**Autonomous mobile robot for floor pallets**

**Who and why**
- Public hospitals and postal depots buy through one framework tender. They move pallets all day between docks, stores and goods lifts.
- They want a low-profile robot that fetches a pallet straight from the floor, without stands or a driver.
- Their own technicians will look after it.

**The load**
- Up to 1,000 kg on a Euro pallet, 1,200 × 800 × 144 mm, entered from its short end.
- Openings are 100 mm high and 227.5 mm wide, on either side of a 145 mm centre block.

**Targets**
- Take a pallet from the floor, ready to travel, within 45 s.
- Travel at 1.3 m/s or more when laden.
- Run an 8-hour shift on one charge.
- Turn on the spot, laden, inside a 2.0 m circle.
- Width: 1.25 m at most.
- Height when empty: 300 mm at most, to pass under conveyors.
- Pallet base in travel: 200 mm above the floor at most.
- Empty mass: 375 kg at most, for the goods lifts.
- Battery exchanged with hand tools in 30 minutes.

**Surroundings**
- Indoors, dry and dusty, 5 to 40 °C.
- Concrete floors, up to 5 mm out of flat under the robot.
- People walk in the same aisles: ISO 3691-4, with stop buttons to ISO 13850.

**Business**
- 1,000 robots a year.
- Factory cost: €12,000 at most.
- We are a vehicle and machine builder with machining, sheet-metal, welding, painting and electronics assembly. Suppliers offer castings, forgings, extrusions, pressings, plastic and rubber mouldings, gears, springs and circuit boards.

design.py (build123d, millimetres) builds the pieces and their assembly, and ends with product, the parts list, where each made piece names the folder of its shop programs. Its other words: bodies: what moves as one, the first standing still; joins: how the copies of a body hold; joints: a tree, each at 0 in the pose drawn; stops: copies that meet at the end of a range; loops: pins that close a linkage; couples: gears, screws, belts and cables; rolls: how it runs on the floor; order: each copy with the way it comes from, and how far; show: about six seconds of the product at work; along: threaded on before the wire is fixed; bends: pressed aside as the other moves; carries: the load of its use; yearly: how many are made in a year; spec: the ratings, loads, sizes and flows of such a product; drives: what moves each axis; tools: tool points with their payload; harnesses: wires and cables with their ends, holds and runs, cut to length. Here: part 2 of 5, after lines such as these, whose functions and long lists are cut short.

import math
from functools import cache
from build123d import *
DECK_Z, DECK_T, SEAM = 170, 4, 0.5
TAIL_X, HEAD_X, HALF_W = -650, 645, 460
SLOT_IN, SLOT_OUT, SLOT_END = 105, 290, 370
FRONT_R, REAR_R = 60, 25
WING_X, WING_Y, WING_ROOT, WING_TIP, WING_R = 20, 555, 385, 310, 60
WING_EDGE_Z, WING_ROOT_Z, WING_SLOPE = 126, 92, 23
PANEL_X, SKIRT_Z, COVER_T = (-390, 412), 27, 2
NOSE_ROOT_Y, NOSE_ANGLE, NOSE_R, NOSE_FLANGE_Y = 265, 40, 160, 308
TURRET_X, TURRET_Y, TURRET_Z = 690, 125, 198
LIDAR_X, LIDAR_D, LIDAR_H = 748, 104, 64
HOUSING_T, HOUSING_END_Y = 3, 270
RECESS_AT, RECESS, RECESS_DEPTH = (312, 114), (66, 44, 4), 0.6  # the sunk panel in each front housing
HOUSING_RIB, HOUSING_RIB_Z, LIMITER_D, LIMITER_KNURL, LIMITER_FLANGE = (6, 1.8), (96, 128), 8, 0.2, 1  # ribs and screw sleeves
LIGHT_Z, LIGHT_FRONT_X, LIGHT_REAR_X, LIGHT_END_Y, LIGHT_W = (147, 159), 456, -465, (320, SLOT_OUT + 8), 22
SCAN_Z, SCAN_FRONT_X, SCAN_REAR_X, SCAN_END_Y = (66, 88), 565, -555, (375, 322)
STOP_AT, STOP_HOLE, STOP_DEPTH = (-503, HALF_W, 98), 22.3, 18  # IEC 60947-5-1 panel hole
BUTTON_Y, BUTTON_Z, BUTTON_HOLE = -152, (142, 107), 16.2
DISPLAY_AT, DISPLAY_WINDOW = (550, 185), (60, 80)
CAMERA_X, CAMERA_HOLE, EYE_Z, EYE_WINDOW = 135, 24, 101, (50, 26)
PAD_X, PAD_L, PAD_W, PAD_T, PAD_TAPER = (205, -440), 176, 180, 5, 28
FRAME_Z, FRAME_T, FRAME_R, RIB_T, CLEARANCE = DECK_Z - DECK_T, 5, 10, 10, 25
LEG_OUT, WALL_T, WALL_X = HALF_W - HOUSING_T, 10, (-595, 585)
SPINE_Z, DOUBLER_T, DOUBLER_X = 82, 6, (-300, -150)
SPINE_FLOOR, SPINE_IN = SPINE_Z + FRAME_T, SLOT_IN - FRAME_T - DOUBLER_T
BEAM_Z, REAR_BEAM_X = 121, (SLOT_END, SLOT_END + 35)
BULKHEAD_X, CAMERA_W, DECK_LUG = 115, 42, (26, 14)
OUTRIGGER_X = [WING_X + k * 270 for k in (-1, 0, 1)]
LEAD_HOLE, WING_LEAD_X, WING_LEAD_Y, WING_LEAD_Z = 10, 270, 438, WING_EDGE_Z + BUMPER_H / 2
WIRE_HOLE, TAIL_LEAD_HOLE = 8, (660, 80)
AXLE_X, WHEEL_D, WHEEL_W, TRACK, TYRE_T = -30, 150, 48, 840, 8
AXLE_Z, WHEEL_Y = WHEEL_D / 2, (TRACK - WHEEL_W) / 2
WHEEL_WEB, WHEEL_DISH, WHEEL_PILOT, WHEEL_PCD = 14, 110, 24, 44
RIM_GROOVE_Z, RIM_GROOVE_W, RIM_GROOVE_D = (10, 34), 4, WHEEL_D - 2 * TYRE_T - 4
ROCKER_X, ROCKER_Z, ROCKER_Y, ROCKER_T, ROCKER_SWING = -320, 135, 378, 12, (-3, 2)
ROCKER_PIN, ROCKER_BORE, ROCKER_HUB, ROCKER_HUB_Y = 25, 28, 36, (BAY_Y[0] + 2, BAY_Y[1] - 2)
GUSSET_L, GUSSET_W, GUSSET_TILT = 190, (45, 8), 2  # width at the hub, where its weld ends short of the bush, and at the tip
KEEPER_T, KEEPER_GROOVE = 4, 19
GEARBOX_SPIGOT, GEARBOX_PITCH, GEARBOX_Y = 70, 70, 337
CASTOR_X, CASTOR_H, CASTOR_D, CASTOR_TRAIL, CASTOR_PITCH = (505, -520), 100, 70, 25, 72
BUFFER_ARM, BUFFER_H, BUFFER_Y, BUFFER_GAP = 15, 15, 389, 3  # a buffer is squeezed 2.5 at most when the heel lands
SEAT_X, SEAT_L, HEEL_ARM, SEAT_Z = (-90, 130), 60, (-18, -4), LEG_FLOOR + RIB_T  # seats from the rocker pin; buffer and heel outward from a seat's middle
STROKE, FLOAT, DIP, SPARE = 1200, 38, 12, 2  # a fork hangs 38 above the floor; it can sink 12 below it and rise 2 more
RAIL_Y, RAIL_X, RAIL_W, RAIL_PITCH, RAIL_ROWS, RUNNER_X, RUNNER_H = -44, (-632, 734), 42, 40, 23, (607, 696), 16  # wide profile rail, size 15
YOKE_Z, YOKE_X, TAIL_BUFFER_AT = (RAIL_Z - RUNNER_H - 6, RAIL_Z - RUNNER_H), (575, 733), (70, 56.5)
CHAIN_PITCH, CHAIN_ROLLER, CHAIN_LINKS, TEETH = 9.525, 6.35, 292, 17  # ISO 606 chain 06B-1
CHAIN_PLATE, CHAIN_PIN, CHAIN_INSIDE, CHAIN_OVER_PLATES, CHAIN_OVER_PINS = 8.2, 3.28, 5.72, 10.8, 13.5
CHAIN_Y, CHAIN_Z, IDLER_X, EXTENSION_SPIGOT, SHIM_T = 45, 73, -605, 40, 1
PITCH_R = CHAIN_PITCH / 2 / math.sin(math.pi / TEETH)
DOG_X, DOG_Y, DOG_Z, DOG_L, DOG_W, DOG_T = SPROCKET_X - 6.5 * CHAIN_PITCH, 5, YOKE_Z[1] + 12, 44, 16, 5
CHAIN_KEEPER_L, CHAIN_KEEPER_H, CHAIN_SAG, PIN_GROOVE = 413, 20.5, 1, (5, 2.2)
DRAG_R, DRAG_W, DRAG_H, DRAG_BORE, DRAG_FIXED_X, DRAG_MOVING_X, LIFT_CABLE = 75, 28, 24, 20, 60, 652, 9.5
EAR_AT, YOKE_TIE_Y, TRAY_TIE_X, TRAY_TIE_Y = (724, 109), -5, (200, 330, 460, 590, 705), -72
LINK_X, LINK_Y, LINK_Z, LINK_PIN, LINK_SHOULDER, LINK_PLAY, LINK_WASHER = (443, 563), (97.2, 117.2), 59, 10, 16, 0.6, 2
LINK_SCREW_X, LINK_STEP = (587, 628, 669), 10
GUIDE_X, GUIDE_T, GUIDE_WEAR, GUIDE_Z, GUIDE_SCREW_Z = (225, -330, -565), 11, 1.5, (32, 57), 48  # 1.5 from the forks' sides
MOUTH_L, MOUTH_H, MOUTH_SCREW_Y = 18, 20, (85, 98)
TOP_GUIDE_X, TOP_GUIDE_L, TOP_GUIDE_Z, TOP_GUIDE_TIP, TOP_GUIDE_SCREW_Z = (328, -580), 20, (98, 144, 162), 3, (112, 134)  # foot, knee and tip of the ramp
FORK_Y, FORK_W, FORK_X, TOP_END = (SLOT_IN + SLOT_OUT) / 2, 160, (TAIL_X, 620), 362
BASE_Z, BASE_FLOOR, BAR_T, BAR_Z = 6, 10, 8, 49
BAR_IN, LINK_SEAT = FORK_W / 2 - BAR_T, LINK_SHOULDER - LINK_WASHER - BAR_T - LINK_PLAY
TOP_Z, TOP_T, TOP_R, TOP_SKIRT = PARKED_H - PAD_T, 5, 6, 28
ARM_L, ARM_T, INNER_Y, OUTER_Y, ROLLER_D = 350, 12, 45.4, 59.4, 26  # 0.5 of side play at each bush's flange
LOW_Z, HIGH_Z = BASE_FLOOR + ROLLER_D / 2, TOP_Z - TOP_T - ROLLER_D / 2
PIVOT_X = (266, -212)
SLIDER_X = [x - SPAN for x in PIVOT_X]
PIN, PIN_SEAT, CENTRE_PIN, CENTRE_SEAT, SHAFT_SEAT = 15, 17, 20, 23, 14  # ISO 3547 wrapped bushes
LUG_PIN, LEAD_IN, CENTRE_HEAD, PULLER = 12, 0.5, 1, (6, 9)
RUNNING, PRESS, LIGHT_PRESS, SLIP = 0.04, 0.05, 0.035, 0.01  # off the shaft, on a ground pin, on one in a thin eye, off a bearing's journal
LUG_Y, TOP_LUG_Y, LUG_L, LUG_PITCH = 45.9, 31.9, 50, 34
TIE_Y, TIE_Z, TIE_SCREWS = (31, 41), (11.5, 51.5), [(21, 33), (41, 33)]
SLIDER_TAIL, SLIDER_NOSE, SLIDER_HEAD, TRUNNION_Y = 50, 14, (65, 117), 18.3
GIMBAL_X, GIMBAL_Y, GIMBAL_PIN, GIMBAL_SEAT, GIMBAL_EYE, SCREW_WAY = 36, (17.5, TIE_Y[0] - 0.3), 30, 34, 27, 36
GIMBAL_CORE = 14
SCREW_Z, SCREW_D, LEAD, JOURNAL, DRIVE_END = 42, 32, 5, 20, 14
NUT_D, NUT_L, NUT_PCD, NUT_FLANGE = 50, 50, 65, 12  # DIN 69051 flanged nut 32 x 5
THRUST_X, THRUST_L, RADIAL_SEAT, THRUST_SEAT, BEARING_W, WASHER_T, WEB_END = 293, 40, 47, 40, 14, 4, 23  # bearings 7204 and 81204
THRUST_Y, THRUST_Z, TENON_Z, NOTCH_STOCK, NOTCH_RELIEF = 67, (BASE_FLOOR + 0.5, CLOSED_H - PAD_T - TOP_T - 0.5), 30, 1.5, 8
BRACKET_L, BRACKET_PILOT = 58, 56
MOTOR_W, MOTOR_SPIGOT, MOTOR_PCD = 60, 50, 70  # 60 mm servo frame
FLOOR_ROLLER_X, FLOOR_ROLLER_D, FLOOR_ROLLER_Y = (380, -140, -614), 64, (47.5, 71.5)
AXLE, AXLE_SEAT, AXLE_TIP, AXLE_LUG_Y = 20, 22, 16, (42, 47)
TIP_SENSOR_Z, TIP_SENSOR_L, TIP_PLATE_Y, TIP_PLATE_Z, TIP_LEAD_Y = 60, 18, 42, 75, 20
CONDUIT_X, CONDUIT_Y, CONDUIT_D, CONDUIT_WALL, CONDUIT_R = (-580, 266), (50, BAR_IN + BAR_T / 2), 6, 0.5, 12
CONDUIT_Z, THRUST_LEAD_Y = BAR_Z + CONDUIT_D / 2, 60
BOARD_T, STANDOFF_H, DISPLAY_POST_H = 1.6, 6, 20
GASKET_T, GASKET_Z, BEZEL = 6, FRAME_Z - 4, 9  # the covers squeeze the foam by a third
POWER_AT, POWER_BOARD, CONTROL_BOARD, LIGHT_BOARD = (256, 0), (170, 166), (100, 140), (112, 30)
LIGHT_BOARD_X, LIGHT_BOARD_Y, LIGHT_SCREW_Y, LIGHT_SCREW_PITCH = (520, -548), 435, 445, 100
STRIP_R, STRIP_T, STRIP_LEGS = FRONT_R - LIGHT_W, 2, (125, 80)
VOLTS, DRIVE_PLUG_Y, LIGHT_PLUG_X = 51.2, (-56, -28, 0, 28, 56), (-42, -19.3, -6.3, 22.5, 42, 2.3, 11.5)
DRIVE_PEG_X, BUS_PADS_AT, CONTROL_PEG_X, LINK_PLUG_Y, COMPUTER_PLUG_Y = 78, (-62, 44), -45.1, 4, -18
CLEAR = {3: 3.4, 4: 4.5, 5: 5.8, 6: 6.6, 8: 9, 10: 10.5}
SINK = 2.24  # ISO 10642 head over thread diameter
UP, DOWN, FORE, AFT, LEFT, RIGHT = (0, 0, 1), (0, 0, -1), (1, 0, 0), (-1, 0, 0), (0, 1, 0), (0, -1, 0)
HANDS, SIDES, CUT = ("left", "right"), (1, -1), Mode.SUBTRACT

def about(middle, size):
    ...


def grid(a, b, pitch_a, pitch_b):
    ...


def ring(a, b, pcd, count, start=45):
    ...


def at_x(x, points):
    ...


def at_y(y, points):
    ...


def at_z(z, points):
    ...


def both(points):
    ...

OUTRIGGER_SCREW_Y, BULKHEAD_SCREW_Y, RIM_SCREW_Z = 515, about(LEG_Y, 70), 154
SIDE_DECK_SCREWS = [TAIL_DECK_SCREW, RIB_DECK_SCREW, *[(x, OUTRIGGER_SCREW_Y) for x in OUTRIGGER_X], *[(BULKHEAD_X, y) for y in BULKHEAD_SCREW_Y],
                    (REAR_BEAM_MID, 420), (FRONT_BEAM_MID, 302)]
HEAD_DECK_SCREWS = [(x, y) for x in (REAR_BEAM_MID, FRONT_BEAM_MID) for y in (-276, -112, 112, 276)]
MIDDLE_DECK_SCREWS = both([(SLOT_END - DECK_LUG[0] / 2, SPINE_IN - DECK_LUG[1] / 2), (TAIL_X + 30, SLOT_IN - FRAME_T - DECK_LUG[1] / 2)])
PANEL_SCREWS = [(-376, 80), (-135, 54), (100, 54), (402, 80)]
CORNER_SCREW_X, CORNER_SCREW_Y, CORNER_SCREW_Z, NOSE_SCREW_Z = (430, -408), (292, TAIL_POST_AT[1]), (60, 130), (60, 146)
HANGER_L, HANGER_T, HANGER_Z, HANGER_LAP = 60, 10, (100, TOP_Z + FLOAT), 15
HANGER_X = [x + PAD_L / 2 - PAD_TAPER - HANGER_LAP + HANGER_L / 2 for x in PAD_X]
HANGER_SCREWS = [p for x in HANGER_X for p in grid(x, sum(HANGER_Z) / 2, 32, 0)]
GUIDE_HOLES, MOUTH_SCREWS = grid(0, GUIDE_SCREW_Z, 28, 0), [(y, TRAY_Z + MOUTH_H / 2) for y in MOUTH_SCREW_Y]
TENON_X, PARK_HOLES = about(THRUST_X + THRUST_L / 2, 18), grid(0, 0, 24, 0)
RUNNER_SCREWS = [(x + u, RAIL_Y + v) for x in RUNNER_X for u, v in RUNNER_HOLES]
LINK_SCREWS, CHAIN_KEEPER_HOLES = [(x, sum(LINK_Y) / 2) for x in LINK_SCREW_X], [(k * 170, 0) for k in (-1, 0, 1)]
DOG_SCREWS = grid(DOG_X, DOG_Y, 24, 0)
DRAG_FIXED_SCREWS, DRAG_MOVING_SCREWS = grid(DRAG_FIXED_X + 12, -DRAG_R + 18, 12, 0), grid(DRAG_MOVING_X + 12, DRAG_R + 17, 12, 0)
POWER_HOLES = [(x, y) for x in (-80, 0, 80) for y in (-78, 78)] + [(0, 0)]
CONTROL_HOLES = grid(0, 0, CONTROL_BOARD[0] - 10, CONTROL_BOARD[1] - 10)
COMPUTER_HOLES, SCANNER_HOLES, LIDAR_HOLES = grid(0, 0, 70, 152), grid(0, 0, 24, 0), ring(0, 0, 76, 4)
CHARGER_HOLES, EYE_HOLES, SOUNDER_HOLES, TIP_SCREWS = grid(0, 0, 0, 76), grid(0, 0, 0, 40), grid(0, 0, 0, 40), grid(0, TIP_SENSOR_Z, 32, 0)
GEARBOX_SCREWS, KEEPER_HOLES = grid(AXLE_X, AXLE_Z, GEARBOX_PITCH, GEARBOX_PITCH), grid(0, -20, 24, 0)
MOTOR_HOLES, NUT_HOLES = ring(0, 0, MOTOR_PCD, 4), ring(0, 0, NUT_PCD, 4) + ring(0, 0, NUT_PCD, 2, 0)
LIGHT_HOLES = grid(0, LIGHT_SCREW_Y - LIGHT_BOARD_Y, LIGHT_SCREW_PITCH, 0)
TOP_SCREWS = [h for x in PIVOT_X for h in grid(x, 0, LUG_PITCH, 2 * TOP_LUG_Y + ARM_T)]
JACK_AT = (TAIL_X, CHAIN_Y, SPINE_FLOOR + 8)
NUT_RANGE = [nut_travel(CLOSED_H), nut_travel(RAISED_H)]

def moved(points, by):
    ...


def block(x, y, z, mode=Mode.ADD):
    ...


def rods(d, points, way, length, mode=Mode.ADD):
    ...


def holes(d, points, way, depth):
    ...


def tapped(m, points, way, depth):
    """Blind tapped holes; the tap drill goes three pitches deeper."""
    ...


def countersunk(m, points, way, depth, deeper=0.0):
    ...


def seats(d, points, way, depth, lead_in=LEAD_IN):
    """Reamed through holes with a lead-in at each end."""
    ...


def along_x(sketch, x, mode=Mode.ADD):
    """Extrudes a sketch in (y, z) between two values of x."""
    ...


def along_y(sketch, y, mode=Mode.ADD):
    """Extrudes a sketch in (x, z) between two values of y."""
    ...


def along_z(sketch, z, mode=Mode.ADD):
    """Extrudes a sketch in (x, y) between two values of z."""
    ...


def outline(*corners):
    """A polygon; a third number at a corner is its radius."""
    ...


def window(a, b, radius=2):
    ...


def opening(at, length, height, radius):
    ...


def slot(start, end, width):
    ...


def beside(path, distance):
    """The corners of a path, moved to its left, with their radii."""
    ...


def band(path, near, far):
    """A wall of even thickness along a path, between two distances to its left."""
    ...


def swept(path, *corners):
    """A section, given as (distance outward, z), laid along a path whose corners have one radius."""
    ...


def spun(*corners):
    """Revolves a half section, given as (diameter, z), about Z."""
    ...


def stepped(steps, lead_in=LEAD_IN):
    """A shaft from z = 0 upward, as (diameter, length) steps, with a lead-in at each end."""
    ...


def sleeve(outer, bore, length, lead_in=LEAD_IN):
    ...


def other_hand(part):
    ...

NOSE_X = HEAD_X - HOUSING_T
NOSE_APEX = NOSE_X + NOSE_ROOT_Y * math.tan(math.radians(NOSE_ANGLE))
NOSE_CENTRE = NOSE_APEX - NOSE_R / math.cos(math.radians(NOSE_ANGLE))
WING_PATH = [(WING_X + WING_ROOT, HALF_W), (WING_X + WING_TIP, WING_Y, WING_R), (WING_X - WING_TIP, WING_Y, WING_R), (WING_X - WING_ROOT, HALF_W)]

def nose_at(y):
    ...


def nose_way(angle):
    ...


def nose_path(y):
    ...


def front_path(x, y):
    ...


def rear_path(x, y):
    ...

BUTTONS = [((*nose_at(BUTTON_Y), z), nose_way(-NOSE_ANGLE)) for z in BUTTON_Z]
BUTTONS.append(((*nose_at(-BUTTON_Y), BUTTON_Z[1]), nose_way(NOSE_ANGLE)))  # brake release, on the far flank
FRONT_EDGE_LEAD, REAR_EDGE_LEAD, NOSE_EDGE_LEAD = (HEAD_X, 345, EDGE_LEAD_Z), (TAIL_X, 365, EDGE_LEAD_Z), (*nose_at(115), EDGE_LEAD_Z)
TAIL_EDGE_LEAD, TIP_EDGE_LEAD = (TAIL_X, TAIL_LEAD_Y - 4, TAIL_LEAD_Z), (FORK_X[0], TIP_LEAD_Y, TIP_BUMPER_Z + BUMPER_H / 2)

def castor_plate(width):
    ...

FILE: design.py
# Covers

def make_side_deck_left():
    with BuildPart() as p:
        along_z(outline((TAIL_X, SLOT_OUT, 4), (HEAD_X, SLOT_OUT), (HEAD_X, HALF_W, FRONT_R), (*WING_PATH[0], 15), *WING_PATH[1:3],
                        (*WING_PATH[3], 15), (TAIL_X, HALF_W, REAR_R)), (FRAME_Z, DECK_Z))
        countersunk(5, at_z(DECK_Z, SIDE_DECK_SCREWS), DOWN, DECK_T)
    return p.part


def make_side_deck_right():
    return other_hand(make_side_deck_left())


def make_middle_deck():
    with BuildPart() as p:
        along_z(outline((TAIL_X, -SLOT_IN, 4), (SLOT_END - SEAM, -SLOT_IN), (SLOT_END - SEAM, SLOT_IN), (TAIL_X, SLOT_IN, 4)), (FRAME_Z, DECK_Z))
        holes(CAMERA_HOLE, [(CAMERA_X, 0, DECK_Z)], DOWN, DECK_T)
        countersunk(5, at_z(DECK_Z, MIDDLE_DECK_SCREWS), DOWN, DECK_T)
    return p.part


def make_head_cover():
    with BuildPart() as p:
        along_z(window((SLOT_END, HEAD_X), about(0, 2 * (SLOT_OUT - SEAM)), 1), (FRAME_Z, DECK_Z))
        along_z(window(about(DISPLAY_AT[0], DISPLAY_WINDOW[0]), about(DISPLAY_AT[1], DISPLAY_WINDOW[1]), 4), (FRAME_Z, DECK_Z), CUT)
        countersunk(5, at_z(DECK_Z, HEAD_DECK_SCREWS), DOWN, DECK_T)
    return p.part


def make_display_gasket():
    with BuildPart() as p:
        along_z(window(*[about(0, size + 2 * BEZEL) for size in DISPLAY_WINDOW], 4), (0, GASKET_T))
        along_z(window(*[about(0, size) for size in DISPLAY_WINDOW], 4), (0, GASKET_T), CUT)
    return p.part


def make_camera_gasket():
    with BuildPart() as p:
        rods(CAMERA_W - 1, [(0, 0, 0)], UP, GASKET_T)
        holes(CAMERA_HOLE, [(0, 0, 0)], UP, GASKET_T)
    return p.part


def make_side_panel_left():
    outer, bent = LEG_OUT + COVER_T, about(WING_X, 2 * WING_ROOT - 22)
    slope = Vector(LEFT).rotate(Axis.X, WING_SLOPE)
    underside = Plane((WING_X, outer, WING_ROOT_Z), x_dir=FORE, z_dir=Vector(FORE).cross(slope))
    root, tip, start, reach = WING_ROOT - 11, WING_TIP - 3, 10, (WING_Y - COVER_T - 1 - outer) / slope.Y
    with BuildPart() as p:
        block(PANEL_X, (LEG_OUT, outer), (SKIRT_Z, FRAME_Z))
        block((bent[0] - COVER_T, bent[1] + COVER_T), (LEG_OUT, outer), (WING_ROOT_Z - 4, FRAME_Z), CUT)
        along_x(band([(outer, SKIRT_Z), (outer, WING_ROOT_Z, COVER_T), (outer + start * slope.Y, WING_ROOT_Z + start * slope.Z)], 0, COVER_T), bent)
        extrude(underside * outline((-root, start), (root, start), (tip, reach, WING_R), (-tip, reach, WING_R)), COVER_T)
        holes(CLEAR[5], at_y(LEG_OUT, PANEL_SCREWS), LEFT, COVER_T)
    return p.part


def make_side_panel_right():
    return other_hand(make_side_panel_left())


def make_wing_rim():
    path = [(c[0] - WING_X, *c[1:]) for c in WING_PATH]
    with BuildPart() as p:
        along_z(band(path, 0, COVER_T), (WING_EDGE_Z, FRAME_Z))
        for s in SIDES:  # the ends reach down to the root of the wing
            run = Vector(s * (WING_TIP - WING_ROOT), WING_Y - HALF_W).normalized()
            end = Plane((s * WING_ROOT, HALF_W, 0), x_dir=run, z_dir=run.cross(Vector(UP)))
            extrude(end * outline((0, WING_ROOT_Z), (84, WING_EDGE_Z), (0, WING_EDGE_Z)), -s * COVER_T)
            extrude(end * window((0, 1), (WING_ROOT_Z, FRAME_Z), 0), -s * COVER_T, mode=CUT)
        holes(CLEAR[5], [(x - WING_X, WING_Y, RIM_SCREW_Z) for x in OUTRIGGER_X], RIGHT, COVER_T)
        holes(LEAD_HOLE, [(s * (WING_LEAD_X - WING_X), WING_Y, WING_LEAD_Z) for s in SIDES], RIGHT, COVER_T)  # the edge's lead takes the front one
    return p.part


def make_nose_skin():
    path = [(NOSE_X, -NOSE_FLANGE_Y), (NOSE_X, -NOSE_ROOT_Y, COVER_T), (NOSE_APEX, 0, NOSE_R), (NOSE_X, NOSE_ROOT_Y, COVER_T), (NOSE_X, NOSE_FLANGE_Y)]
    with BuildPart() as p:
        along_z(band(path, 0, COVER_T), (SKIRT_Z, FRAME_Z))
        along_z(band(nose_path(TURRET_Y), 0, COVER_T), (FRAME_Z, TURRET_Z))
        along_z(outline((NOSE_CENTRE, 0), (NOSE_CENTRE + 2 * NOSE_R, -EYE_WINDOW[0]), (NOSE_CENTRE + 2 * NOSE_R, EYE_WINDOW[0])),
                about(EYE_Z, EYE_WINDOW[1]), CUT)
        for at, out in BUTTONS:
            holes(BUTTON_HOLE, [at], -out, COVER_T)
        holes(7, [NOSE_EDGE_LEAD], -nose_way(NOSE_ANGLE), COVER_T)
        for angle in (-16, -20, -24, -28):  # sound holes
            holes(4, [Vector(NOSE_CENTRE, 0, z) + nose_way(angle) * (NOSE_R - 5) for z in (72, 82, 92)], nose_way(angle), 10)
        holes(CLEAR[5], both([(NOSE_X, CORNER_SCREW_Y[0], z) for z in NOSE_SCREW_Z]), AFT, COVER_T)
    return p.part


def make_nose_top():
    z = (FRAME_Z - COVER_T, FRAME_Z)
    with BuildPart() as p:
        along_z(outline(*beside(nose_path(NOSE_ROOT_Y - 2), COVER_T)), z)
        along_z(window((TURRET_X + 10, LIDAR_X + 40), (-55, 55), 10), z, CUT)
    return p.part


def make_turret_base():
    bend, top = 2 * COVER_T, (TURRET_Z - COVER_T, TURRET_Z)
    with BuildPart() as p:
        along_x(band([(TURRET_Y, FRAME_Z), (TURRET_Y, TURRET_Z, bend), (-TURRET_Y, TURRET_Z, bend), (-TURRET_Y, FRAME_Z)], 0, COVER_T),
                (TURRET_X + bend + 0.5, nose_at(TURRET_Y)[0] - 3))
        along_y(band([(TURRET_X + 10, TURRET_Z), (TURRET_X, TURRET_Z, bend), (TURRET_X, FRAME_Z)], 0, COVER_T), about(0, 2 * (TURRET_Y - bend - 0.5)))
        rim = beside(nose_path(TURRET_Y - bend), COVER_T)
        along_z(outline((TURRET_X + 10, rim[0][1]), *rim, (TURRET_X + 10, rim[-1][1])), top)
        holes(CLEAR[5], at_z(TURRET_Z, moved(LIDAR_HOLES, (LIDAR_X, 0))), DOWN, COVER_T)
        holes(30.4, [(LIDAR_X, 0, TURRET_Z)], DOWN, COVER_T)  # the scanner's pilot
    return p.part


def corner_openings(front):
    """The round holes of a left corner housing, as (diameter, places, way in)."""
    k, end_x, end_z, end_way = (0, HEAD_X, NOSE_SCREW_Z, AFT) if front else (1, TAIL_X, CORNER_SCREW_Z, FORE)
    screws = [(LIMITER_D, [(CORNER_SCREW_X[k], HALF_W, z) for z in CORNER_SCREW_Z], RIGHT),
              (LIMITER_D, [(end_x, CORNER_SCREW_Y[k], z) for z in end_z], end_way)]
    return screws + ([(7, [FRONT_EDGE_LEAD], AFT)] if front else [(7, [REAR_EDGE_LEAD], FORE), (STOP_HOLE, [STOP_AT], RIGHT)])


def corner_path(front):
    return front_path(PANEL_X[1] + SEAM, HOUSING_END_Y) if front else rear_path(PANEL_X[0] - SEAM, SLOT_OUT)


def light_path(front, play=0.0):
    return front_path(LIGHT_FRONT_X - play, LIGHT_END_Y[0] - play) if front else rear_path(LIGHT_REAR_X + play, LIGHT_END_Y[1] - play)


def moulded_wall(path, z):
    draft = HOUSING_T * math.tan(math.radians(2))
    return swept(path, (0, z[0]), (0, z[1]), (-HOUSING_T, z[1] - draft), (-HOUSING_T, z[0] + draft))


def front_recess():
    """Its rim slopes, so that the mould can leave along the corner's diagonal."""
    with BuildPart() as p:
        for depth in (0, RECESS_DEPTH):
            with BuildSketch(Plane.YZ.offset(HEAD_X - depth)):
                add(opening(RECESS_AT, RECESS[0] - 3 * depth, RECESS[1] - 3 * depth, RECESS[2] - 1.5 * depth))
        loft(ruled=True)
    return p.part


def corner_windows(front):
    scan = front_path(SCAN_FRONT_X, SCAN_END_Y[0]) if front else rear_path(SCAN_REAR_X, SCAN_END_Y[1])
    return [moulded_wall(light_path(front, 0.3), (LIGHT_Z[0] - 0.1, LIGHT_Z[1] + 0.3)), moulded_wall(scan, SCAN_Z)] + [front_recess()] * front


def corner_wall(front):
    """Two ribs are the light guide's seat, two more stiffen the corner."""
    (depth, root), end = HOUSING_RIB, LIGHT_END_Y[0]
    path, lens_x, corner_x = (front_path, LIGHT_FRONT_X, SCAN_FRONT_X) if front else (rear_path, LIGHT_REAR_X, SCAN_REAR_X)
    ribs = [(lens_x, LIGHT_Z[0] - 0.3 - root / 2), (lens_x, LIGHT_Z[1] + 0.5 + root / 2), *[(corner_x, z) for z in HOUSING_RIB_Z]]
    foot, crest, tip = -HOUSING_T, -HOUSING_T - depth, root - 2 * depth * math.tan(math.radians(2))
    with BuildPart() as p:
        add(moulded_wall(corner_path(front), (SKIRT_Z, FRAME_Z - SEAM)))
        for x, z in ribs:
            add(swept(path(x, end), (foot, z - root / 2), (foot, z + root / 2), (crest, z + tip / 2), (crest, z - tip / 2)))
    return p.part


@cache
def corner_housing(front):
    with BuildPart() as p:
        add(corner_wall(front))
        add(corner_windows(front), mode=CUT)
        for d, places, way in corner_openings(front):
            holes(d, places, way, HOUSING_T)
    return p.part


def make_front_housing_left():
    return corner_housing(True)


def make_front_housing_right():
    return other_hand(corner_housing(True))


def make_rear_housing_left():
    return corner_housing(False)


def make_rear_housing_right():
    return other_hand(corner_housing(False))


def light_guide(front):
    """Opal acrylic, lit from behind by a strip of LEDs."""
    x, z = LIGHT_BOARD_X[0 if front else 1], about(0, LIGHT_Z[1] - LIGHT_Z[0])
    start, corner, end = beside(light_path(front), LIGHT_W)
    with BuildPart() as p:
        along_z(outline(*beside(light_path(front), -0.5), end, (*corner[:2], STRIP_R), start), z)
        holes(3, at_z(z[0], grid(x, LIGHT_SCREW_Y, LIGHT_SCREW_PITCH, 0)), UP, z[1] - z[0])
    return p.part


def make_front_light_guide():
    return light_guide(True)


def make_rear_light_guide():
    return light_guide(False)


# Running gear

def rocker_heel(k, belly):
    """The corners of the rear (0) or front (1) heel, from the tail onward; its sole lands flat on the seat."""
    way, swing, arms = 2 * k - 1, math.radians(abs(ROCKER_SWING[k])), [abs(SEAT_X[k]) + arm for arm in HEEL_ARM]
    sole = [(arm, ROCKER_Z - (ROCKER_Z - SEAT_Z - arm * math.sin(swing)) / math.cos(swing), 2) for arm in arms]
    return [(ROCKER_X + way * c[0], *c[1:]) for c in [(arms[0] - 14, belly, 4), *sole, (arms[1], belly, 3)]][::way]


def make_rocker_plate():
    belly, pad, top, tail = SEAT_Z + BUFFER_H + BUFFER_GAP, CASTOR_H + RIB_T, ROCKER_Z + 26, CASTOR_X[1] - 42
    with BuildPart() as p:
        along_y(outline((AXLE_X + 48, AXLE_Z - 47, 8), (AXLE_X + 48, AXLE_Z + 48, 8), (ROCKER_X + 30, top, 30), (ROCKER_X - 30, top, 30),
                        (CASTOR_X[1] + 55, pad + 36, 30), (tail, pad + 12, 6), (tail, pad), (CASTOR_X[1] + 62, pad, 10), (ROCKER_X + SEAT_X[0] - SEAT_L / 2, belly, 4),
                        *rocker_heel(0, belly), *rocker_heel(1, belly), (AXLE_X - 75, belly, 20), (AXLE_X - 50, AXLE_Z - 47, 8)), about(0, ROCKER_T))
        holes(ROCKER_HUB + 0.2, [(ROCKER_X, ROCKER_T / 2, ROCKER_Z)], RIGHT, ROCKER_T)
        holes(GEARBOX_SPIGOT + 0.3, [(AXLE_X, ROCKER_T / 2, AXLE_Z)], RIGHT, ROCKER_T)
        holes(CLEAR[8], at_y(ROCKER_T / 2, GEARBOX_SCREWS), RIGHT, ROCKER_T)
    return p.part


def make_rocker_hub():
    with BuildPart() as p:
        sleeve(ROCKER_HUB, ROCKER_BORE, ROCKER_HUB_Y[1] - ROCKER_HUB_Y[0])
    return p.part


def make_rocker_pad():
    return castor_plate(98)


def make_rocker_gusset():
    """It stands on the plate above the motor and butts on the hub, and keeps wheel and reducer off the leg's walls when the floor pushes sideways."""
    root, tip = ROCKER_HUB / 2, ROCKER_HUB / 2 + GUSSET_L
    with BuildPart() as p:
        along_z(outline((root, 0), (tip, 0), (tip, GUSSET_W[1], 4), (root, GUSSET_W[0])), about(0, RIB_T))
    return p.part


def make_rocker_pin():
    d = ROCKER_PIN - RUNNING
    with BuildPart() as p:
        stepped([(d, LEG_OUT - SLOT_OUT - 0.1), (KEEPER_GROOVE, KEEPER_T + 0.2), (d, 5)], 1)
    return p.part


def make_pin_keeper():
    """A keeper plate after DIN 15058; the pin's axis is Z."""
    with BuildPart() as p:
        along_z(window((-19, 19), (-28, -3), 3), (0, KEEPER_T))
        holes(KEEPER_GROOVE + 0.4, [(0, 0, 0)], UP, KEEPER_T)
        holes(CLEAR[5], at_z(0, KEEPER_HOLES), UP, KEEPER_T)
    return p.part


def rim_section(edge):
    """The rim's face as (diameter, z), from that far inside each side; the tyre keys into its grooves."""
    rim = WHEEL_D - 2 * TYRE_T
    grooves = [c for z in RIM_GROOVE_Z for c in ((rim, z), (RIM_GROOVE_D, z), (RIM_GROOVE_D, z + RIM_GROOVE_W), (rim, z + RIM_GROOVE_W))]
    return [(rim, edge), *grooves, (rim, WHEEL_W - edge)]


def make_wheel_hub():
    """The rim stays bare for the tyre to bond to, and its outer half is knurled to drive it."""
    with BuildPart() as p:
        spun((WHEEL_PILOT + 1, 0), *rim_section(0), (WHEEL_DISH + 2, WHEEL_W), (WHEEL_DISH, WHEEL_W - 1), (WHEEL_DISH, WHEEL_WEB),
             (WHEEL_PILOT, WHEEL_WEB), (WHEEL_PILOT, 0.5))
        holes(CLEAR[8], at_z(0, ring(0, 0, WHEEL_PCD, 6, 0)), UP, WHEEL_WEB)
    return p.part


def make_tyre():
    with BuildPart() as p:
        with BuildSketch(Plane.XZ):
            with BuildLine():
                ThreePointArc((WHEEL_D / 2 - 1.2, 0.5), (WHEEL_D / 2, WHEEL_W / 2), (WHEEL_D / 2 - 1.2, WHEEL_W - 0.5))  # crowned tread
                Polyline((WHEEL_D / 2 - 1.2, WHEEL_W - 0.5), *[(d / 2, z) for d, z in rim_section(0.5)[::-1]], (WHEEL_D / 2 - 1.2, 0.5))
            make_face()
        revolve(axis=Axis.Z)
    return p.part


# Fork extension

def make_yoke():
    ear = [(YOKE_X[0], LINK_Y[1], 4), (EAR_AT[0] + 14, LINK_Y[1], 4), (EAR_AT[0] + 14, LINK_Y[0], 4)]
    bay = DRAG_MOVING_X + 30  # the cables leave the energy chain here
    front = [(bay, LINK_Y[0], 4), (bay, 40, 4), (YOKE_X[1], 8, 4), (YOKE_X[1], RAIL_Y + 14, 4), (YOKE_X[1] - 12, RAIL_Y - 32, 4), (RUNNER_X[1], -LINK_Y[0], 3)]
    notch = [(YOKE_X[0], CHAIN_Y - 14), (YOKE_X[0] + 42, CHAIN_Y - 14, 8), (YOKE_X[0] + 42, CHAIN_Y + 14, 8), (YOKE_X[0], CHAIN_Y + 14)]
    with BuildPart() as p:
        along_z(outline(*notch, *ear, *front, *[(c[0], -c[1], c[2]) for c in ear[::-1]]), YOKE_Z)
        holes(6, at_z(YOKE_Z[0], both(grid(*EAR_AT, 12, 0))), UP, YOKE_Z[1] - YOKE_Z[0])  # cable ties
        along_z(window(about(YOKE_X[1] - 9, 10), about(YOKE_TIE_Y, 10)), YOKE_Z, CUT)
        holes(CLEAR[8], at_z(YOKE_Z[0], both(LINK_SCREWS)), UP, YOKE_Z[1] - YOKE_Z[0])  # their play lets each fork be set true in its slot
        countersunk(4, at_z(YOKE_Z[0], RUNNER_SCREWS), UP, YOKE_Z[1] - YOKE_Z[0])
        countersunk(4, at_z(YOKE_Z[1], DRAG_MOVING_SCREWS), DOWN, YOKE_Z[1] - YOKE_Z[0])
    return p.part


def make_dog_spacer():
    with BuildPart() as p:
        along_z(window(about(DOG_X, DOG_L), about(DOG_Y, DOG_W)), (YOKE_Z[1], DOG_Z))
        holes(5, at_z(DOG_Z, DOG_SCREWS), DOWN, DOG_Z - YOKE_Z[1])
    return p.part


def make_chain_dog():
    """Three teeth reach between the rollers of the chain's inner strand."""
    (tail, head), (back, edge) = about(DOG_X, DOG_L), about(DOG_Y, DOG_W)
    tip, half = CHAIN_Y - PITCH_R + 3, (CHAIN_PITCH - CHAIN_ROLLER) / 2 - 0.1
    teeth = [c for k in (1, 0, -1) for x in [DOG_X + k * CHAIN_PITCH]
             for c in ((x + 3, edge), (x + half, tip - 4.5), (x + half, tip, 1), (x - half, tip, 1), (x - half, tip - 4.5), (x - 3, edge))]
    with BuildPart() as p:
        along_z(outline((tail, edge, 2), (tail, back, 2), (head, back, 2), (head, edge, 2), *teeth), (DOG_Z, DOG_Z + DOG_T))
        countersunk(5, at_z(DOG_Z + DOG_T, DOG_SCREWS), DOWN, DOG_T)
    return p.part


def make_chain_keeper():
    """A glide rail inside the chain's loop; its stem keeps the inner strand on the dog's teeth.

    The plates come off the sprockets above its ledges and sag onto them; the pin ends run free in the grooves.
    """
    stem, lip, ledge = PITCH_R - CHAIN_PLATE / 2 - 0.3, PITCH_R + CHAIN_PLATE / 2 + 0.8, CHAIN_Z - CHAIN_OVER_PLATES / 2 - CHAIN_SAG - SPINE_Z
    (near, far), floor = about(PITCH_R, PIN_GROOVE[0]), ledge - PIN_GROOVE[1]
    half = [(stem, 0), (stem, ledge), (near, ledge), (near, floor), (far, floor), (far, ledge), (lip, ledge), (lip, -CHAIN_KEEPER_H)]
    with BuildPart() as p:
        along_x(outline(*half, *[(-y, z) for y, z in half[::-1]]), about(0, CHAIN_KEEPER_L))
        countersunk(5, at_z(-CHAIN_KEEPER_H, CHAIN_KEEPER_HOLES), UP, CHAIN_KEEPER_H)
    return p.part


def make_link_block_left():
    """Each link pin is tightened onto the floor of its seat. The washer under its head is chosen, with a feeler, to leave the side bar its play."""
    side, tail, head = LINK_Y[1] - LINK_Y[0], LINK_X[0] - 14, LINK_SCREW_X[-1] + 12
    pins = [(x, side / 2, LINK_Z) for x in LINK_X]
    with BuildPart() as p:
        block((tail, head), about(0, side), (YOKE_Z[1] - LINK_STEP, YOKE_Z[1] + side))
        block((YOKE_X[0] - 1, head), about(0, side), (YOKE_Z[1] - LINK_STEP, YOKE_Z[1]), CUT)
        holes(8, pins, RIGHT, side)
        holes(LINK_PIN, pins, RIGHT, LINK_SEAT)
        holes(8, [(x, 0, YOKE_Z[1]) for x in LINK_SCREW_X], UP, side)
    return p.part


def make_link_block_right():
    return other_hand(make_link_block_left())


def make_fork_guide():
    """A wear strip on a slot's outer wall."""
    with BuildPart() as p:
        along_z(outline((-38, 0), (38, 0), (38, GUIDE_T - 5), (24, GUIDE_T), (-24, GUIDE_T), (-38, GUIDE_T - 5)), GUIDE_Z)
        countersunk(5, at_y(GUIDE_T, GUIDE_HOLES), RIGHT, GUIDE_T, GUIDE_WEAR)
    return p.part


def make_top_guide():
    """Its ramp catches a sinking fork top by the skirt, up to 9.5 off centre, and has it within 1.5 before the ears reach the deck."""
    foot, knee, tip = TOP_GUIDE_Z
    with BuildPart() as p:
        along_x(outline((0, foot), (GUIDE_T - 3, foot), (GUIDE_T, foot + 4), (GUIDE_T, knee), (TOP_GUIDE_TIP, tip), (0, tip)), about(0, TOP_GUIDE_L))
        countersunk(5, [(0, GUIDE_T, z) for z in TOP_GUIDE_SCREW_Z], RIGHT, GUIDE_T, GUIDE_WEAR)
    return p.part


def make_mouth_guide():
    """It guides a fork's inner side at the mouth of the slot, under the link block's way."""
    root, face = MOUTH_SCREW_Y[0] - 8, SLOT_IN + GUIDE_T
    with BuildPart() as p:
        along_z(outline((0, root), (MOUTH_L, root), (MOUTH_L, face, 4), (0, face, 4)), about(0, MOUTH_H))
        countersunk(5, [(MOUTH_L, y, 0) for y in MOUTH_SCREW_Y], AFT, MOUTH_L)
    return p.part


def make_tensioner():
    with BuildPart() as p:
        block((-26, 12), about(0, 25), (0, 16))
        holes(10, [(0, 0, 0)], UP, 16)
        tapped(6, [(-26, 0, JACK_AT[2] - SPINE_FLOOR)], FORE, 15)  # the jack screw draws it back by up to 8
    return p.part


def make_hanger():
    height = HANGER_Z[1] - HANGER_Z[0]
    with BuildPart() as p:
        along_y(window(about(0, 60), about(0, height), 4), (0, HANGER_T))
        countersunk(5, [(x - HANGER_X[0], HANGER_T, 0) for x, _ in HANGER_SCREWS[:2]], RIGHT, HANGER_T)
    return p.part


# Forks

def make_fork_floor():
    z = (BASE_Z, BASE_FLOOR)
    with BuildPart() as p:
        block(FORK_X, (-BAR_IN, BAR_IN), z)
        for x in FLOOR_ROLLER_X:
            for s in SIDES:
                along_z(window(about(x, 54), (s * AXLE_LUG_Y[1], s * (BAR_IN + 5))), z, CUT)
        for x in SLIDER_X:  # dirt falls out under the sliders
            along_z(slot((x + 60, 0), (x + 280, 0), 44), z, CUT)
    return p.part


def make_conduit():
    """It lies on a side bar and takes the tip's two jacketed cables past the scissors; its mouths are deburred and rounded."""
    (tip, root), (mouth, lane) = CONDUIT_X, CONDUIT_Y
    with BuildPart() as p:
        with BuildLine() as line:
            FilletPolyline((tip, mouth), (tip, lane), (root, lane), radius=CONDUIT_R)
        with BuildSketch(Plane((tip, mouth, 0), z_dir=LEFT)):
            Circle(CONDUIT_D / 2)
            Circle(CONDUIT_D / 2 - CONDUIT_WALL, mode=CUT)
        sweep(path=line.wire())
    return p.part


def side_bar(stock):
    """As cut by laser, the notch for the thrust block has stock."""
    notch, root = (THRUST_X, THRUST_X + THRUST_L), BEAM_Z - FLOAT - SPARE - 1
    with BuildPart() as p:
        along_y(outline((FORK_X[0], BASE_Z, 4), (FORK_X[1], BASE_Z, 2), (FORK_X[1], root, 4), (LINK_X[0] - 18, root, 4), (LINK_X[0] - 60, BAR_Z, 20),
                        (FORK_X[0], BAR_Z, 8)), about(0, BAR_T))
        for x in LINK_X:  # the fork floats on the link pins
            along_y(slot((x, LINK_Z - FLOAT - SPARE), (x, LINK_Z + DIP), LINK_PIN + 0.4), about(0, BAR_T), CUT)
        block((notch[0] + stock, notch[1] - stock), about(0, BAR_T), (TENON_Z + stock, BAR_Z), CUT)
        holes(NOTCH_RELIEF, [(x, BAR_T / 2, TENON_Z) for x in notch], RIGHT, BAR_T)
        seats(PIN_SEAT, [(x, BAR_T / 2, LOW_Z) for x in PIVOT_X], RIGHT, BAR_T)
        seats(AXLE_SEAT, [(x, BAR_T / 2, FLOOR_ROLLER_D / 2) for x in FLOOR_ROLLER_X], RIGHT, BAR_T)
    return p.part


def make_side_bar():
    """The notch is milled from above in the welded base, square to the pivot pins."""
    with BuildPart() as p:
        add(side_bar(0))
        tapped(4, [(x, 0, TENON_Z) for x in TENON_X], DOWN, 8)
    return p.part


def make_axle_lug():
    """It carries the inner end of a floor roller's axle."""
    seat, t = BASE_FLOOR - FLOOR_ROLLER_D / 2, AXLE_LUG_Y[1] - AXLE_LUG_Y[0]
    with BuildPart() as p:
        along_y(outline((-30, seat), (30, seat), (12, 16, 10), (-12, 16, 10)), about(0, t))
        seats(AXLE_TIP, [(0, t / 2, 0)], RIGHT, t)
    return p.part

def make_tip_plate():
    with BuildPart() as p:
        along_x(outline((-TIP_PLATE_Y, BASE_FLOOR), (TIP_PLATE_Y, BASE_FLOOR), (TIP_PLATE_Y, TIP_PLATE_Z, 8), (-TIP_PLATE_Y, TIP_PLATE_Z, 8)), (FORK_X[0], FORK_X[0] + TOP_T))
        along_x(slot(TIP_EDGE_LEAD[1:], (2 * TIP_PLATE_Y, TIP_EDGE_LEAD[2]), 7), (FORK_X[0], FORK_X[0] + TOP_T), CUT)  # the edge's lead is laid in from the side
        holes(14, [(FORK_X[0], 0, TIP_SENSOR_Z)], FORE, TOP_T)
        countersunk(4, at_x(FORK_X[0], TIP_SCREWS), FORE, TOP_T)
    return p.part


def make_fork_top():
    """A Euro pallet lies centred on it: its end cross boards bear 51 on each end, and the pads stand between the boards.

    On the deck the pallet then stands 94 beyond the tail, so the astern field reaches that much further than braking needs."""
    side, hem = FORK_W / 2, TOP_Z - TOP_SKIRT
    with BuildPart() as p:
        along_x(band([(side, hem), (side, TOP_Z, TOP_R + TOP_T), (-side, TOP_Z, TOP_R + TOP_T), (-side, hem)], 0, TOP_T), (FORK_X[0], TOP_END))
        countersunk(5, at_z(TOP_Z, TOP_SCREWS), DOWN, TOP_T)
    return p.part


def make_fork_pad():
    """It doubles the top; its sides stand out as the ears that the fork hangs by, and taper to slide past a pallet's blocks."""
    half = [(PAD_L / 2, FORK_W / 2 - 1, 4), (PAD_L / 2 - PAD_TAPER, PAD_W / 2, 20)]
    side = half + [(-c[0], *c[1:]) for c in half[::-1]]
    with BuildPart() as p:
        along_z(outline(*side, *[(-x, -y, radius) for x, y, radius in side]), (0, PAD_T))
        holes(12, [(x - PAD_X[0], y, 0) for x, y in TOP_SCREWS[:4]], UP, PAD_T)
    return p.part


def make_pivot_lug():
    seat = -ROLLER_D / 2
    with BuildPart() as p:
        along_y(outline((-LUG_L / 2, seat), (LUG_L / 2, seat), (LUG_L / 2 - 6, 17, 10), (-LUG_L / 2 + 6, 17, 10)), about(0, ARM_T))
        seats(LUG_PIN, [(0, ARM_T / 2, 0)], RIGHT, ARM_T)
    return p.part


def make_top_lug():
    seat = ROLLER_D / 2
    with BuildPart() as p:
        along_y(outline((-LUG_L / 2, seat), (LUG_L / 2, seat), (LUG_L / 2, -seat, 6), (-LUG_L / 2, -seat, 6)), about(0, ARM_T))
        seats(PIN_SEAT, [(0, ARM_T / 2, 0)], RIGHT, ARM_T)
        tapped(5, at_z(seat, grid(0, 0, LUG_PITCH, 0)), DOWN, 10)
    return p.part


def make_thrust_block():
    """Z runs along the screw, towards the motor; Y is up. Its tenons lie in the side bars' notches, and its top is the fork top's closed stop."""
    with BuildPart() as p:
        block((-THRUST_Y, THRUST_Y), [z - SCREW_Z for z in THRUST_Z], (0, THRUST_L))
        block(about(0, FORK_W - 1), (TENON_Z - SCREW_Z, BAR_Z - SCREW_Z), (0, THRUST_L))
        holes(CLEAR[4], [(s * (BAR_IN + BAR_T / 2), BAR_Z - SCREW_Z, x - THRUST_X) for s in SIDES for x in TENON_X], RIGHT, BAR_Z - TENON_Z)
        holes(WIRE_HOLE, [(THRUST_LEAD_Y, CONDUIT_Z - SCREW_Z, 0)], UP, THRUST_L)  # the tip's lead
        holes(JOURNAL + 5, [(0, 0, 0)], UP, THRUST_L)
        holes(RADIAL_SEAT, [(0, 0, 0)], UP, BEARING_W)
        holes(RADIAL_SEAT - 6, [(0, 0, 0)], UP, BEARING_W + 1)  # the shoulder touches the outer ring only
        holes(THRUST_SEAT, [(0, 0, THRUST_L)], DOWN, THRUST_L - WEB_END)
        holes(THRUST_SEAT + 2, [(0, 0, THRUST_L)], DOWN, THRUST_L - WEB_END - WASHER_T + 0.5)  # cage and shaft washer run free
        holes(BRACKET_PILOT, [(0, 0, THRUST_L)], DOWN, 3.5)
        tapped(5, at_z(THRUST_L, MOTOR_HOLES), DOWN, 16)
    return p.part


def make_motor_bracket():
    with BuildPart() as p:
        block(about(0, MOTOR_W), about(0, MOTOR_W), (0, BRACKET_L))
        rods(BRACKET_PILOT - RUNNING, [(0, 0, 0)], DOWN, 3)
        holes(MOTOR_SPIGOT, [(0, 0, BRACKET_L)], DOWN, BRACKET_L + 3)
        holes(CLEAR[5], at_z(BRACKET_L, MOTOR_HOLES), DOWN, BRACKET_L)
        holes(20, [(0, MOTOR_W / 2, BRACKET_L / 2)], RIGHT, 12)  # a key reaches the coupling
    return p.part


def make_scissor_arm():
    """The foot pin is at the origin, the head pin at x = ARM_L."""
    foot, waist, head = 12.5, 19, 11.5
    rise, fall = math.asin((waist - foot) / (ARM_L / 2)), math.asin((waist - head) / (ARM_L / 2))
    with BuildPart() as p:
        with BuildSketch(Plane.XZ):
            with BuildLine():
                a, b = Vector(-math.sin(rise), math.cos(rise)), Vector(math.sin(fall), math.cos(fall))
                middle, end = Vector(ARM_L / 2, 0), Vector(ARM_L, 0)
                Line(a * foot, middle + a * waist)
                RadiusArc(middle + a * waist, middle + b * waist, waist)
                Line(middle + b * waist, end + b * head)
                mirror(about=Plane.XZ)
                ThreePointArc(a * foot, (-foot, 0), (a.X * foot, -a.Y * foot))
                ThreePointArc(end + b * head, (ARM_L + head, 0), (ARM_L + b.X * head, -b.Y * head))
            make_face()
        extrude(amount=ARM_T / 2, both=True)
        for x, d, lead_in in ((0, PIN_SEAT, LEAD_IN), (ARM_L / 2, CENTRE_SEAT, CENTRE_HEAD), (ARM_L, SHAFT_SEAT, LEAD_IN)):
            seats(d, [(x, ARM_T / 2, 0)], RIGHT, ARM_T, lead_in)
    return p.part


def nut_cradle(stock):
    """As cast, the flange face, the nut's seat and the journals have stock. The journals are cored, so that they freeze before the cheeks that feed them."""
    with BuildPart() as p:
        along_x(window((-TIE_Y[1], TIE_Y[1]), (TIE_Z[0], 2 * SCREW_Z - TIE_Z[0]), 3), (SLIDER_HEAD[0], SLIDER_HEAD[1] + stock))
        for s in SIDES:
            along_x(window([s * y for y in GIMBAL_Y], about(SCREW_Z, 48), 2), (SLIDER_NOSE + 3, SLIDER_HEAD[0]))
            rods(GIMBAL_PIN - RUNNING + 2 * stock, [(GIMBAL_X, s * GIMBAL_Y[1], SCREW_Z)], (0, s, 0), TIE_Y[1] - GIMBAL_Y[1])
            holes(GIMBAL_CORE, [(GIMBAL_X, s * GIMBAL_Y[1], SCREW_Z)], (0, s, 0), TIE_Y[1] - GIMBAL_Y[1])
        holes(NUT_D - 2 * stock, [(SLIDER_HEAD[1] + stock, 0, SCREW_Z)], AFT, SLIDER_HEAD[1] - SLIDER_HEAD[0] + 1)
    return p.part


def make_nut_slider():
    """It pulls the tie bars by two journals at the height of the screw's axis, so that no moment cocks the nut; 30 kN give 50 MPa on them."""
    with BuildPart() as p:
        add(nut_cradle(0))
        chamfer([rim for rim in p.edges().filter_by(GeomType.CIRCLE) if abs(rim.arc_center.Y) > TIE_Y[1] - LEAD_IN and rim.radius > GIMBAL_CORE / 2], LEAD_IN)
        tapped(8, at_x(SLIDER_HEAD[1], moved(NUT_HOLES, (0, SCREW_Z))), AFT, 16)
    return p.part


def make_root_slider():
    with BuildPart() as p:
        block((-SLIDER_TAIL, SLIDER_NOSE), (-TIE_Y[0], TIE_Y[0]), TIE_Z)
        block((-SLIDER_TAIL, SLIDER_NOSE), about(0, SCREW_WAY), about(SCREW_Z, SCREW_WAY), CUT)  # it passes under the screw
        seats(PIN_SEAT, [(0, TIE_Y[0], LOW_Z)], RIGHT, 2 * TIE_Y[0])
        holes(8, [(-x, TIE_Y[0], z) for x, z in TIE_SCREWS], RIGHT, 2 * TIE_Y[0])
    return p.part


def make_tail_slider():
    with BuildPart() as p:
        block((-SLIDER_NOSE, SLIDER_TAIL), (-TIE_Y[0], TIE_Y[0]), TIE_Z)
        seats(PIN_SEAT, [(0, TIE_Y[0], LOW_Z)], RIGHT, 2 * TIE_Y[0])
        for s in SIDES:
            tapped(8, at_y(s * TIE_Y[0], TIE_SCREWS), (0, -s, 0), 13)
    return p.part


def make_tie_bar_left():
    """The root slider's trunnion is at x = 0."""
    length, t = PIVOT_X[0] - PIVOT_X[1], TIE_Y[1] - TIE_Y[0]
    keeper, tail, head, crest = PIVOT_X[1] - SLIDER_X[0], -length - SLIDER_NOSE, GIMBAL_X + GIMBAL_EYE, SCREW_Z + GIMBAL_EYE
    with BuildPart() as p:
        along_y(outline((tail, TIE_Z[0], 2), (head, TIE_Z[0], 8), (head, crest, 12), (GIMBAL_X - 14, crest, 12), (8, TIE_Z[1], 10), (tail, TIE_Z[1], 2)), (0, t))
        along_y(slot((keeper - NUT_RANGE[0] + SPARE, LOW_Z), (keeper - NUT_RANGE[1] - SPARE, LOW_Z), LUG_PIN + 0.4), (0, t), CUT)  # the rear pivot pin holds it down
        seats(PIN_SEAT, [(0, t, LOW_Z), (-length, t, LOW_Z)], RIGHT, t)
        seats(GIMBAL_SEAT, [(GIMBAL_X, t, SCREW_Z)], RIGHT, t)
        countersunk(8, [(u, t, z) for x, z in TIE_SCREWS for u in (-x, x - length)], RIGHT, t)
    return p.part


def make_tie_bar_right():
    return other_hand(make_tie_bar_left())


def make_pivot_pin():
    """Its last step stops on the pivot lug; a puller screws into its outer end."""
    lug = LUG_Y + ARM_T
    with BuildPart() as p:
        stepped([(PIN_SEAT + PRESS, BAR_T), (PIN - RUNNING, BAR_IN - lug), (LUG_PIN - RUNNING, lug - TIE_Y[0] - 1)])
        tapped(PULLER[0], [(0, 0, 0)], UP, PULLER[1])
    return p.part


def make_trunnion():
    shoulder = INNER_Y - 1.5
    with BuildPart() as p:
        stepped([(PIN_SEAT + PRESS, TIE_Y[1] - TRUNNION_Y), (PIN_SEAT + 3, shoulder - TIE_Y[1]), (PIN - RUNNING, OUTER_Y + ARM_T - shoulder)])
    return p.part


def make_centre_pin():
    """Its cone stops in the outer arm's countersink, on the inner arm's side."""
    seat, journal, c = CENTRE_SEAT + PRESS, CENTRE_PIN - RUNNING, LEAD_IN
    foot, rise, end = ARM_T - CENTRE_HEAD, CENTRE_HEAD - 0.25, ARM_T + OUTER_Y - INNER_Y
    with BuildPart() as p:
        spun((0, 0), (seat - 2 * c, 0), (seat, c), (seat, foot), (seat + 2 * rise, foot + rise), (seat + 2 * rise, ARM_T), (journal, ARM_T),
             (journal, end - c), (journal - 2 * c, end), (0, end))
    return p.part


def make_top_shaft():
    with BuildPart() as p:
        stepped([(SHAFT_SEAT + PRESS, ARM_T), (PIN - RUNNING, 2 * INNER_Y), (SHAFT_SEAT + PRESS, ARM_T)])
    return p.part


def make_roller_shaft():
    half = [(SHAFT_SEAT + PRESS, ARM_T), (PIN - RUNNING, OUTER_Y - LUG_Y + 0.2)]
    with BuildPart() as p:
        stepped([*half, (18, 2 * LUG_Y - 0.4), *half[::-1]])
    return p.part


def make_scissor_roller():
    with BuildPart() as p:
        sleeve(ROLLER_D - RUNNING, PIN_SEAT, ARM_T)
    return p.part


def make_roller_axle():
    """Its last step stops on the axle lug; a puller screws into its outer end."""
    with BuildPart() as p:
        stepped([(AXLE_SEAT + LIGHT_PRESS, BAR_T), (AXLE - SLIP, BAR_IN - AXLE_LUG_Y[1]), (AXLE_TIP - SLIP, AXLE_LUG_Y[1] - AXLE_LUG_Y[0])])
        tapped(PULLER[0], [(0, 0, 0)], UP, PULLER[1])
    return p.part


# Circuit boards

def board(size, screws, pegs=(), wires=()):
    with BuildPart() as p:
        along_z(window(about(0, size[0]), about(0, size[1]), 0), (0, BOARD_T))
        for d, points in ((3.2, screws), (3, pegs), (4.4, wires)):
            if points:
                holes(d, at_z(0, points), UP, BOARD_T)
    return p.part


def make_power_board():
    return board(POWER_BOARD, POWER_HOLES, [peg for y in DRIVE_PLUG_Y for peg in grid(DRIVE_PEG_X, y, 0, 21)], grid(*BUS_PADS_AT, 0, 14))


def make_control_board():
    return board(CONTROL_BOARD, CONTROL_HOLES, [*grid(CONTROL_PEG_X, LINK_PLUG_Y, 0, 19.7), (CONTROL_PEG_X, COMPUTER_PLUG_Y)])


def make_light_board():
    return board(LIGHT_BOARD, LIGHT_HOLES)


# Standard parts

HEX_KEY = {3: 2, 4: 2.5, 5: 3, 6: 4, 8: 5}


def socket(across_flats, top, depth):
    with BuildSketch(Plane.XY.offset(top), mode=Mode.PRIVATE) as s:
        RegularPolygon(across_flats / 2, 6, major_radius=False)
    extrude(s.sketch, -depth, mode=CUT)


@cache
def make_cap_screw(m, length):
    head, key = {3: (5.5, 2.5), 4: (7, 3), 5: (8.5, 4), 6: (10, 5), 8: (13, 6)}[m]
    with BuildPart() as p:
        spun((0, -length), (m, -length), (m, 0), (head, 0), (head, m), (0, m))
        socket(key, m, 0.55 * m)
    return p.part


@cache
def make_button_screw(m, length):
    head, height = {3: 5.7, 4: 7.6, 5: 9.5, 8: 14}[m], 0.55 * m
    with BuildPart() as p:
        spun((0, -length), (m, -length), (m, 0), (head, 0), (head, 0.2 * height), (0.8 * head, 0.65 * height), (0.45 * head, height), (0, height))
        socket(HEX_KEY[m], height, 0.6 * height)
    return p.part


@cache
def make_sunk_screw(m, length):
    with BuildPart() as p:
        spun((0, -length), (m, -length), (m, -(SINK - 1) * m / 2), (SINK * m, 0), (0, 0))
        socket(HEX_KEY[m], 0, 0.44 * m)
    return p.part


def make_shoulder_screw(d, length):
    m, thread, head, height = {10: (8, 13, 16, 7), 12: (10, 16, 18, 9)}[d]  # ISO 7379
    with BuildPart() as p:
        spun((0, -length - thread), (m, -length - thread), (m, -length), (d - 0.03, -length), (d - 0.03, 0), (head, 0), (head, height), (0, height))
        socket(d / 2, height, 0.55 * height)
    return p.part


@cache
def make_standoff(height, stud):
    with BuildPart() as p:
        with BuildSketch():
            RegularPolygon(2.75, 6, major_radius=False)
        extrude(amount=height)
        rods(3, [(0, 0, 0)], DOWN, stud)
        holes(3, [(0, 0, height)], DOWN, 5.2)
    return p.part


@cache
def make_bush(bore, seat, length, flange):
    """The flange's underside is at z = 0. It is sold oversize for an H7 seat."""
    wall, outer = (seat - bore) / 2, seat + PRESS
    with BuildPart() as p:
        spun((bore, wall - length), (outer - 0.6, wall - length), (outer, wall - length + 0.8), (outer, 0), (flange, 0), (flange, wall), (bore, wall))
    return p.part


def make_limiter():
    outer = LIMITER_D + LIMITER_KNURL
    with BuildPart() as p:
        spun((CLEAR[5], -HOUSING_T), (outer, -HOUSING_T), (outer, 0), (12, 0), (12, LIMITER_FLANGE), (CLEAR[5], LIMITER_FLANGE))
    return p.part


def make_ring(bore, outer, width):
    with BuildPart() as p:
        sleeve(outer, bore, width, 0.3)
    return p.part
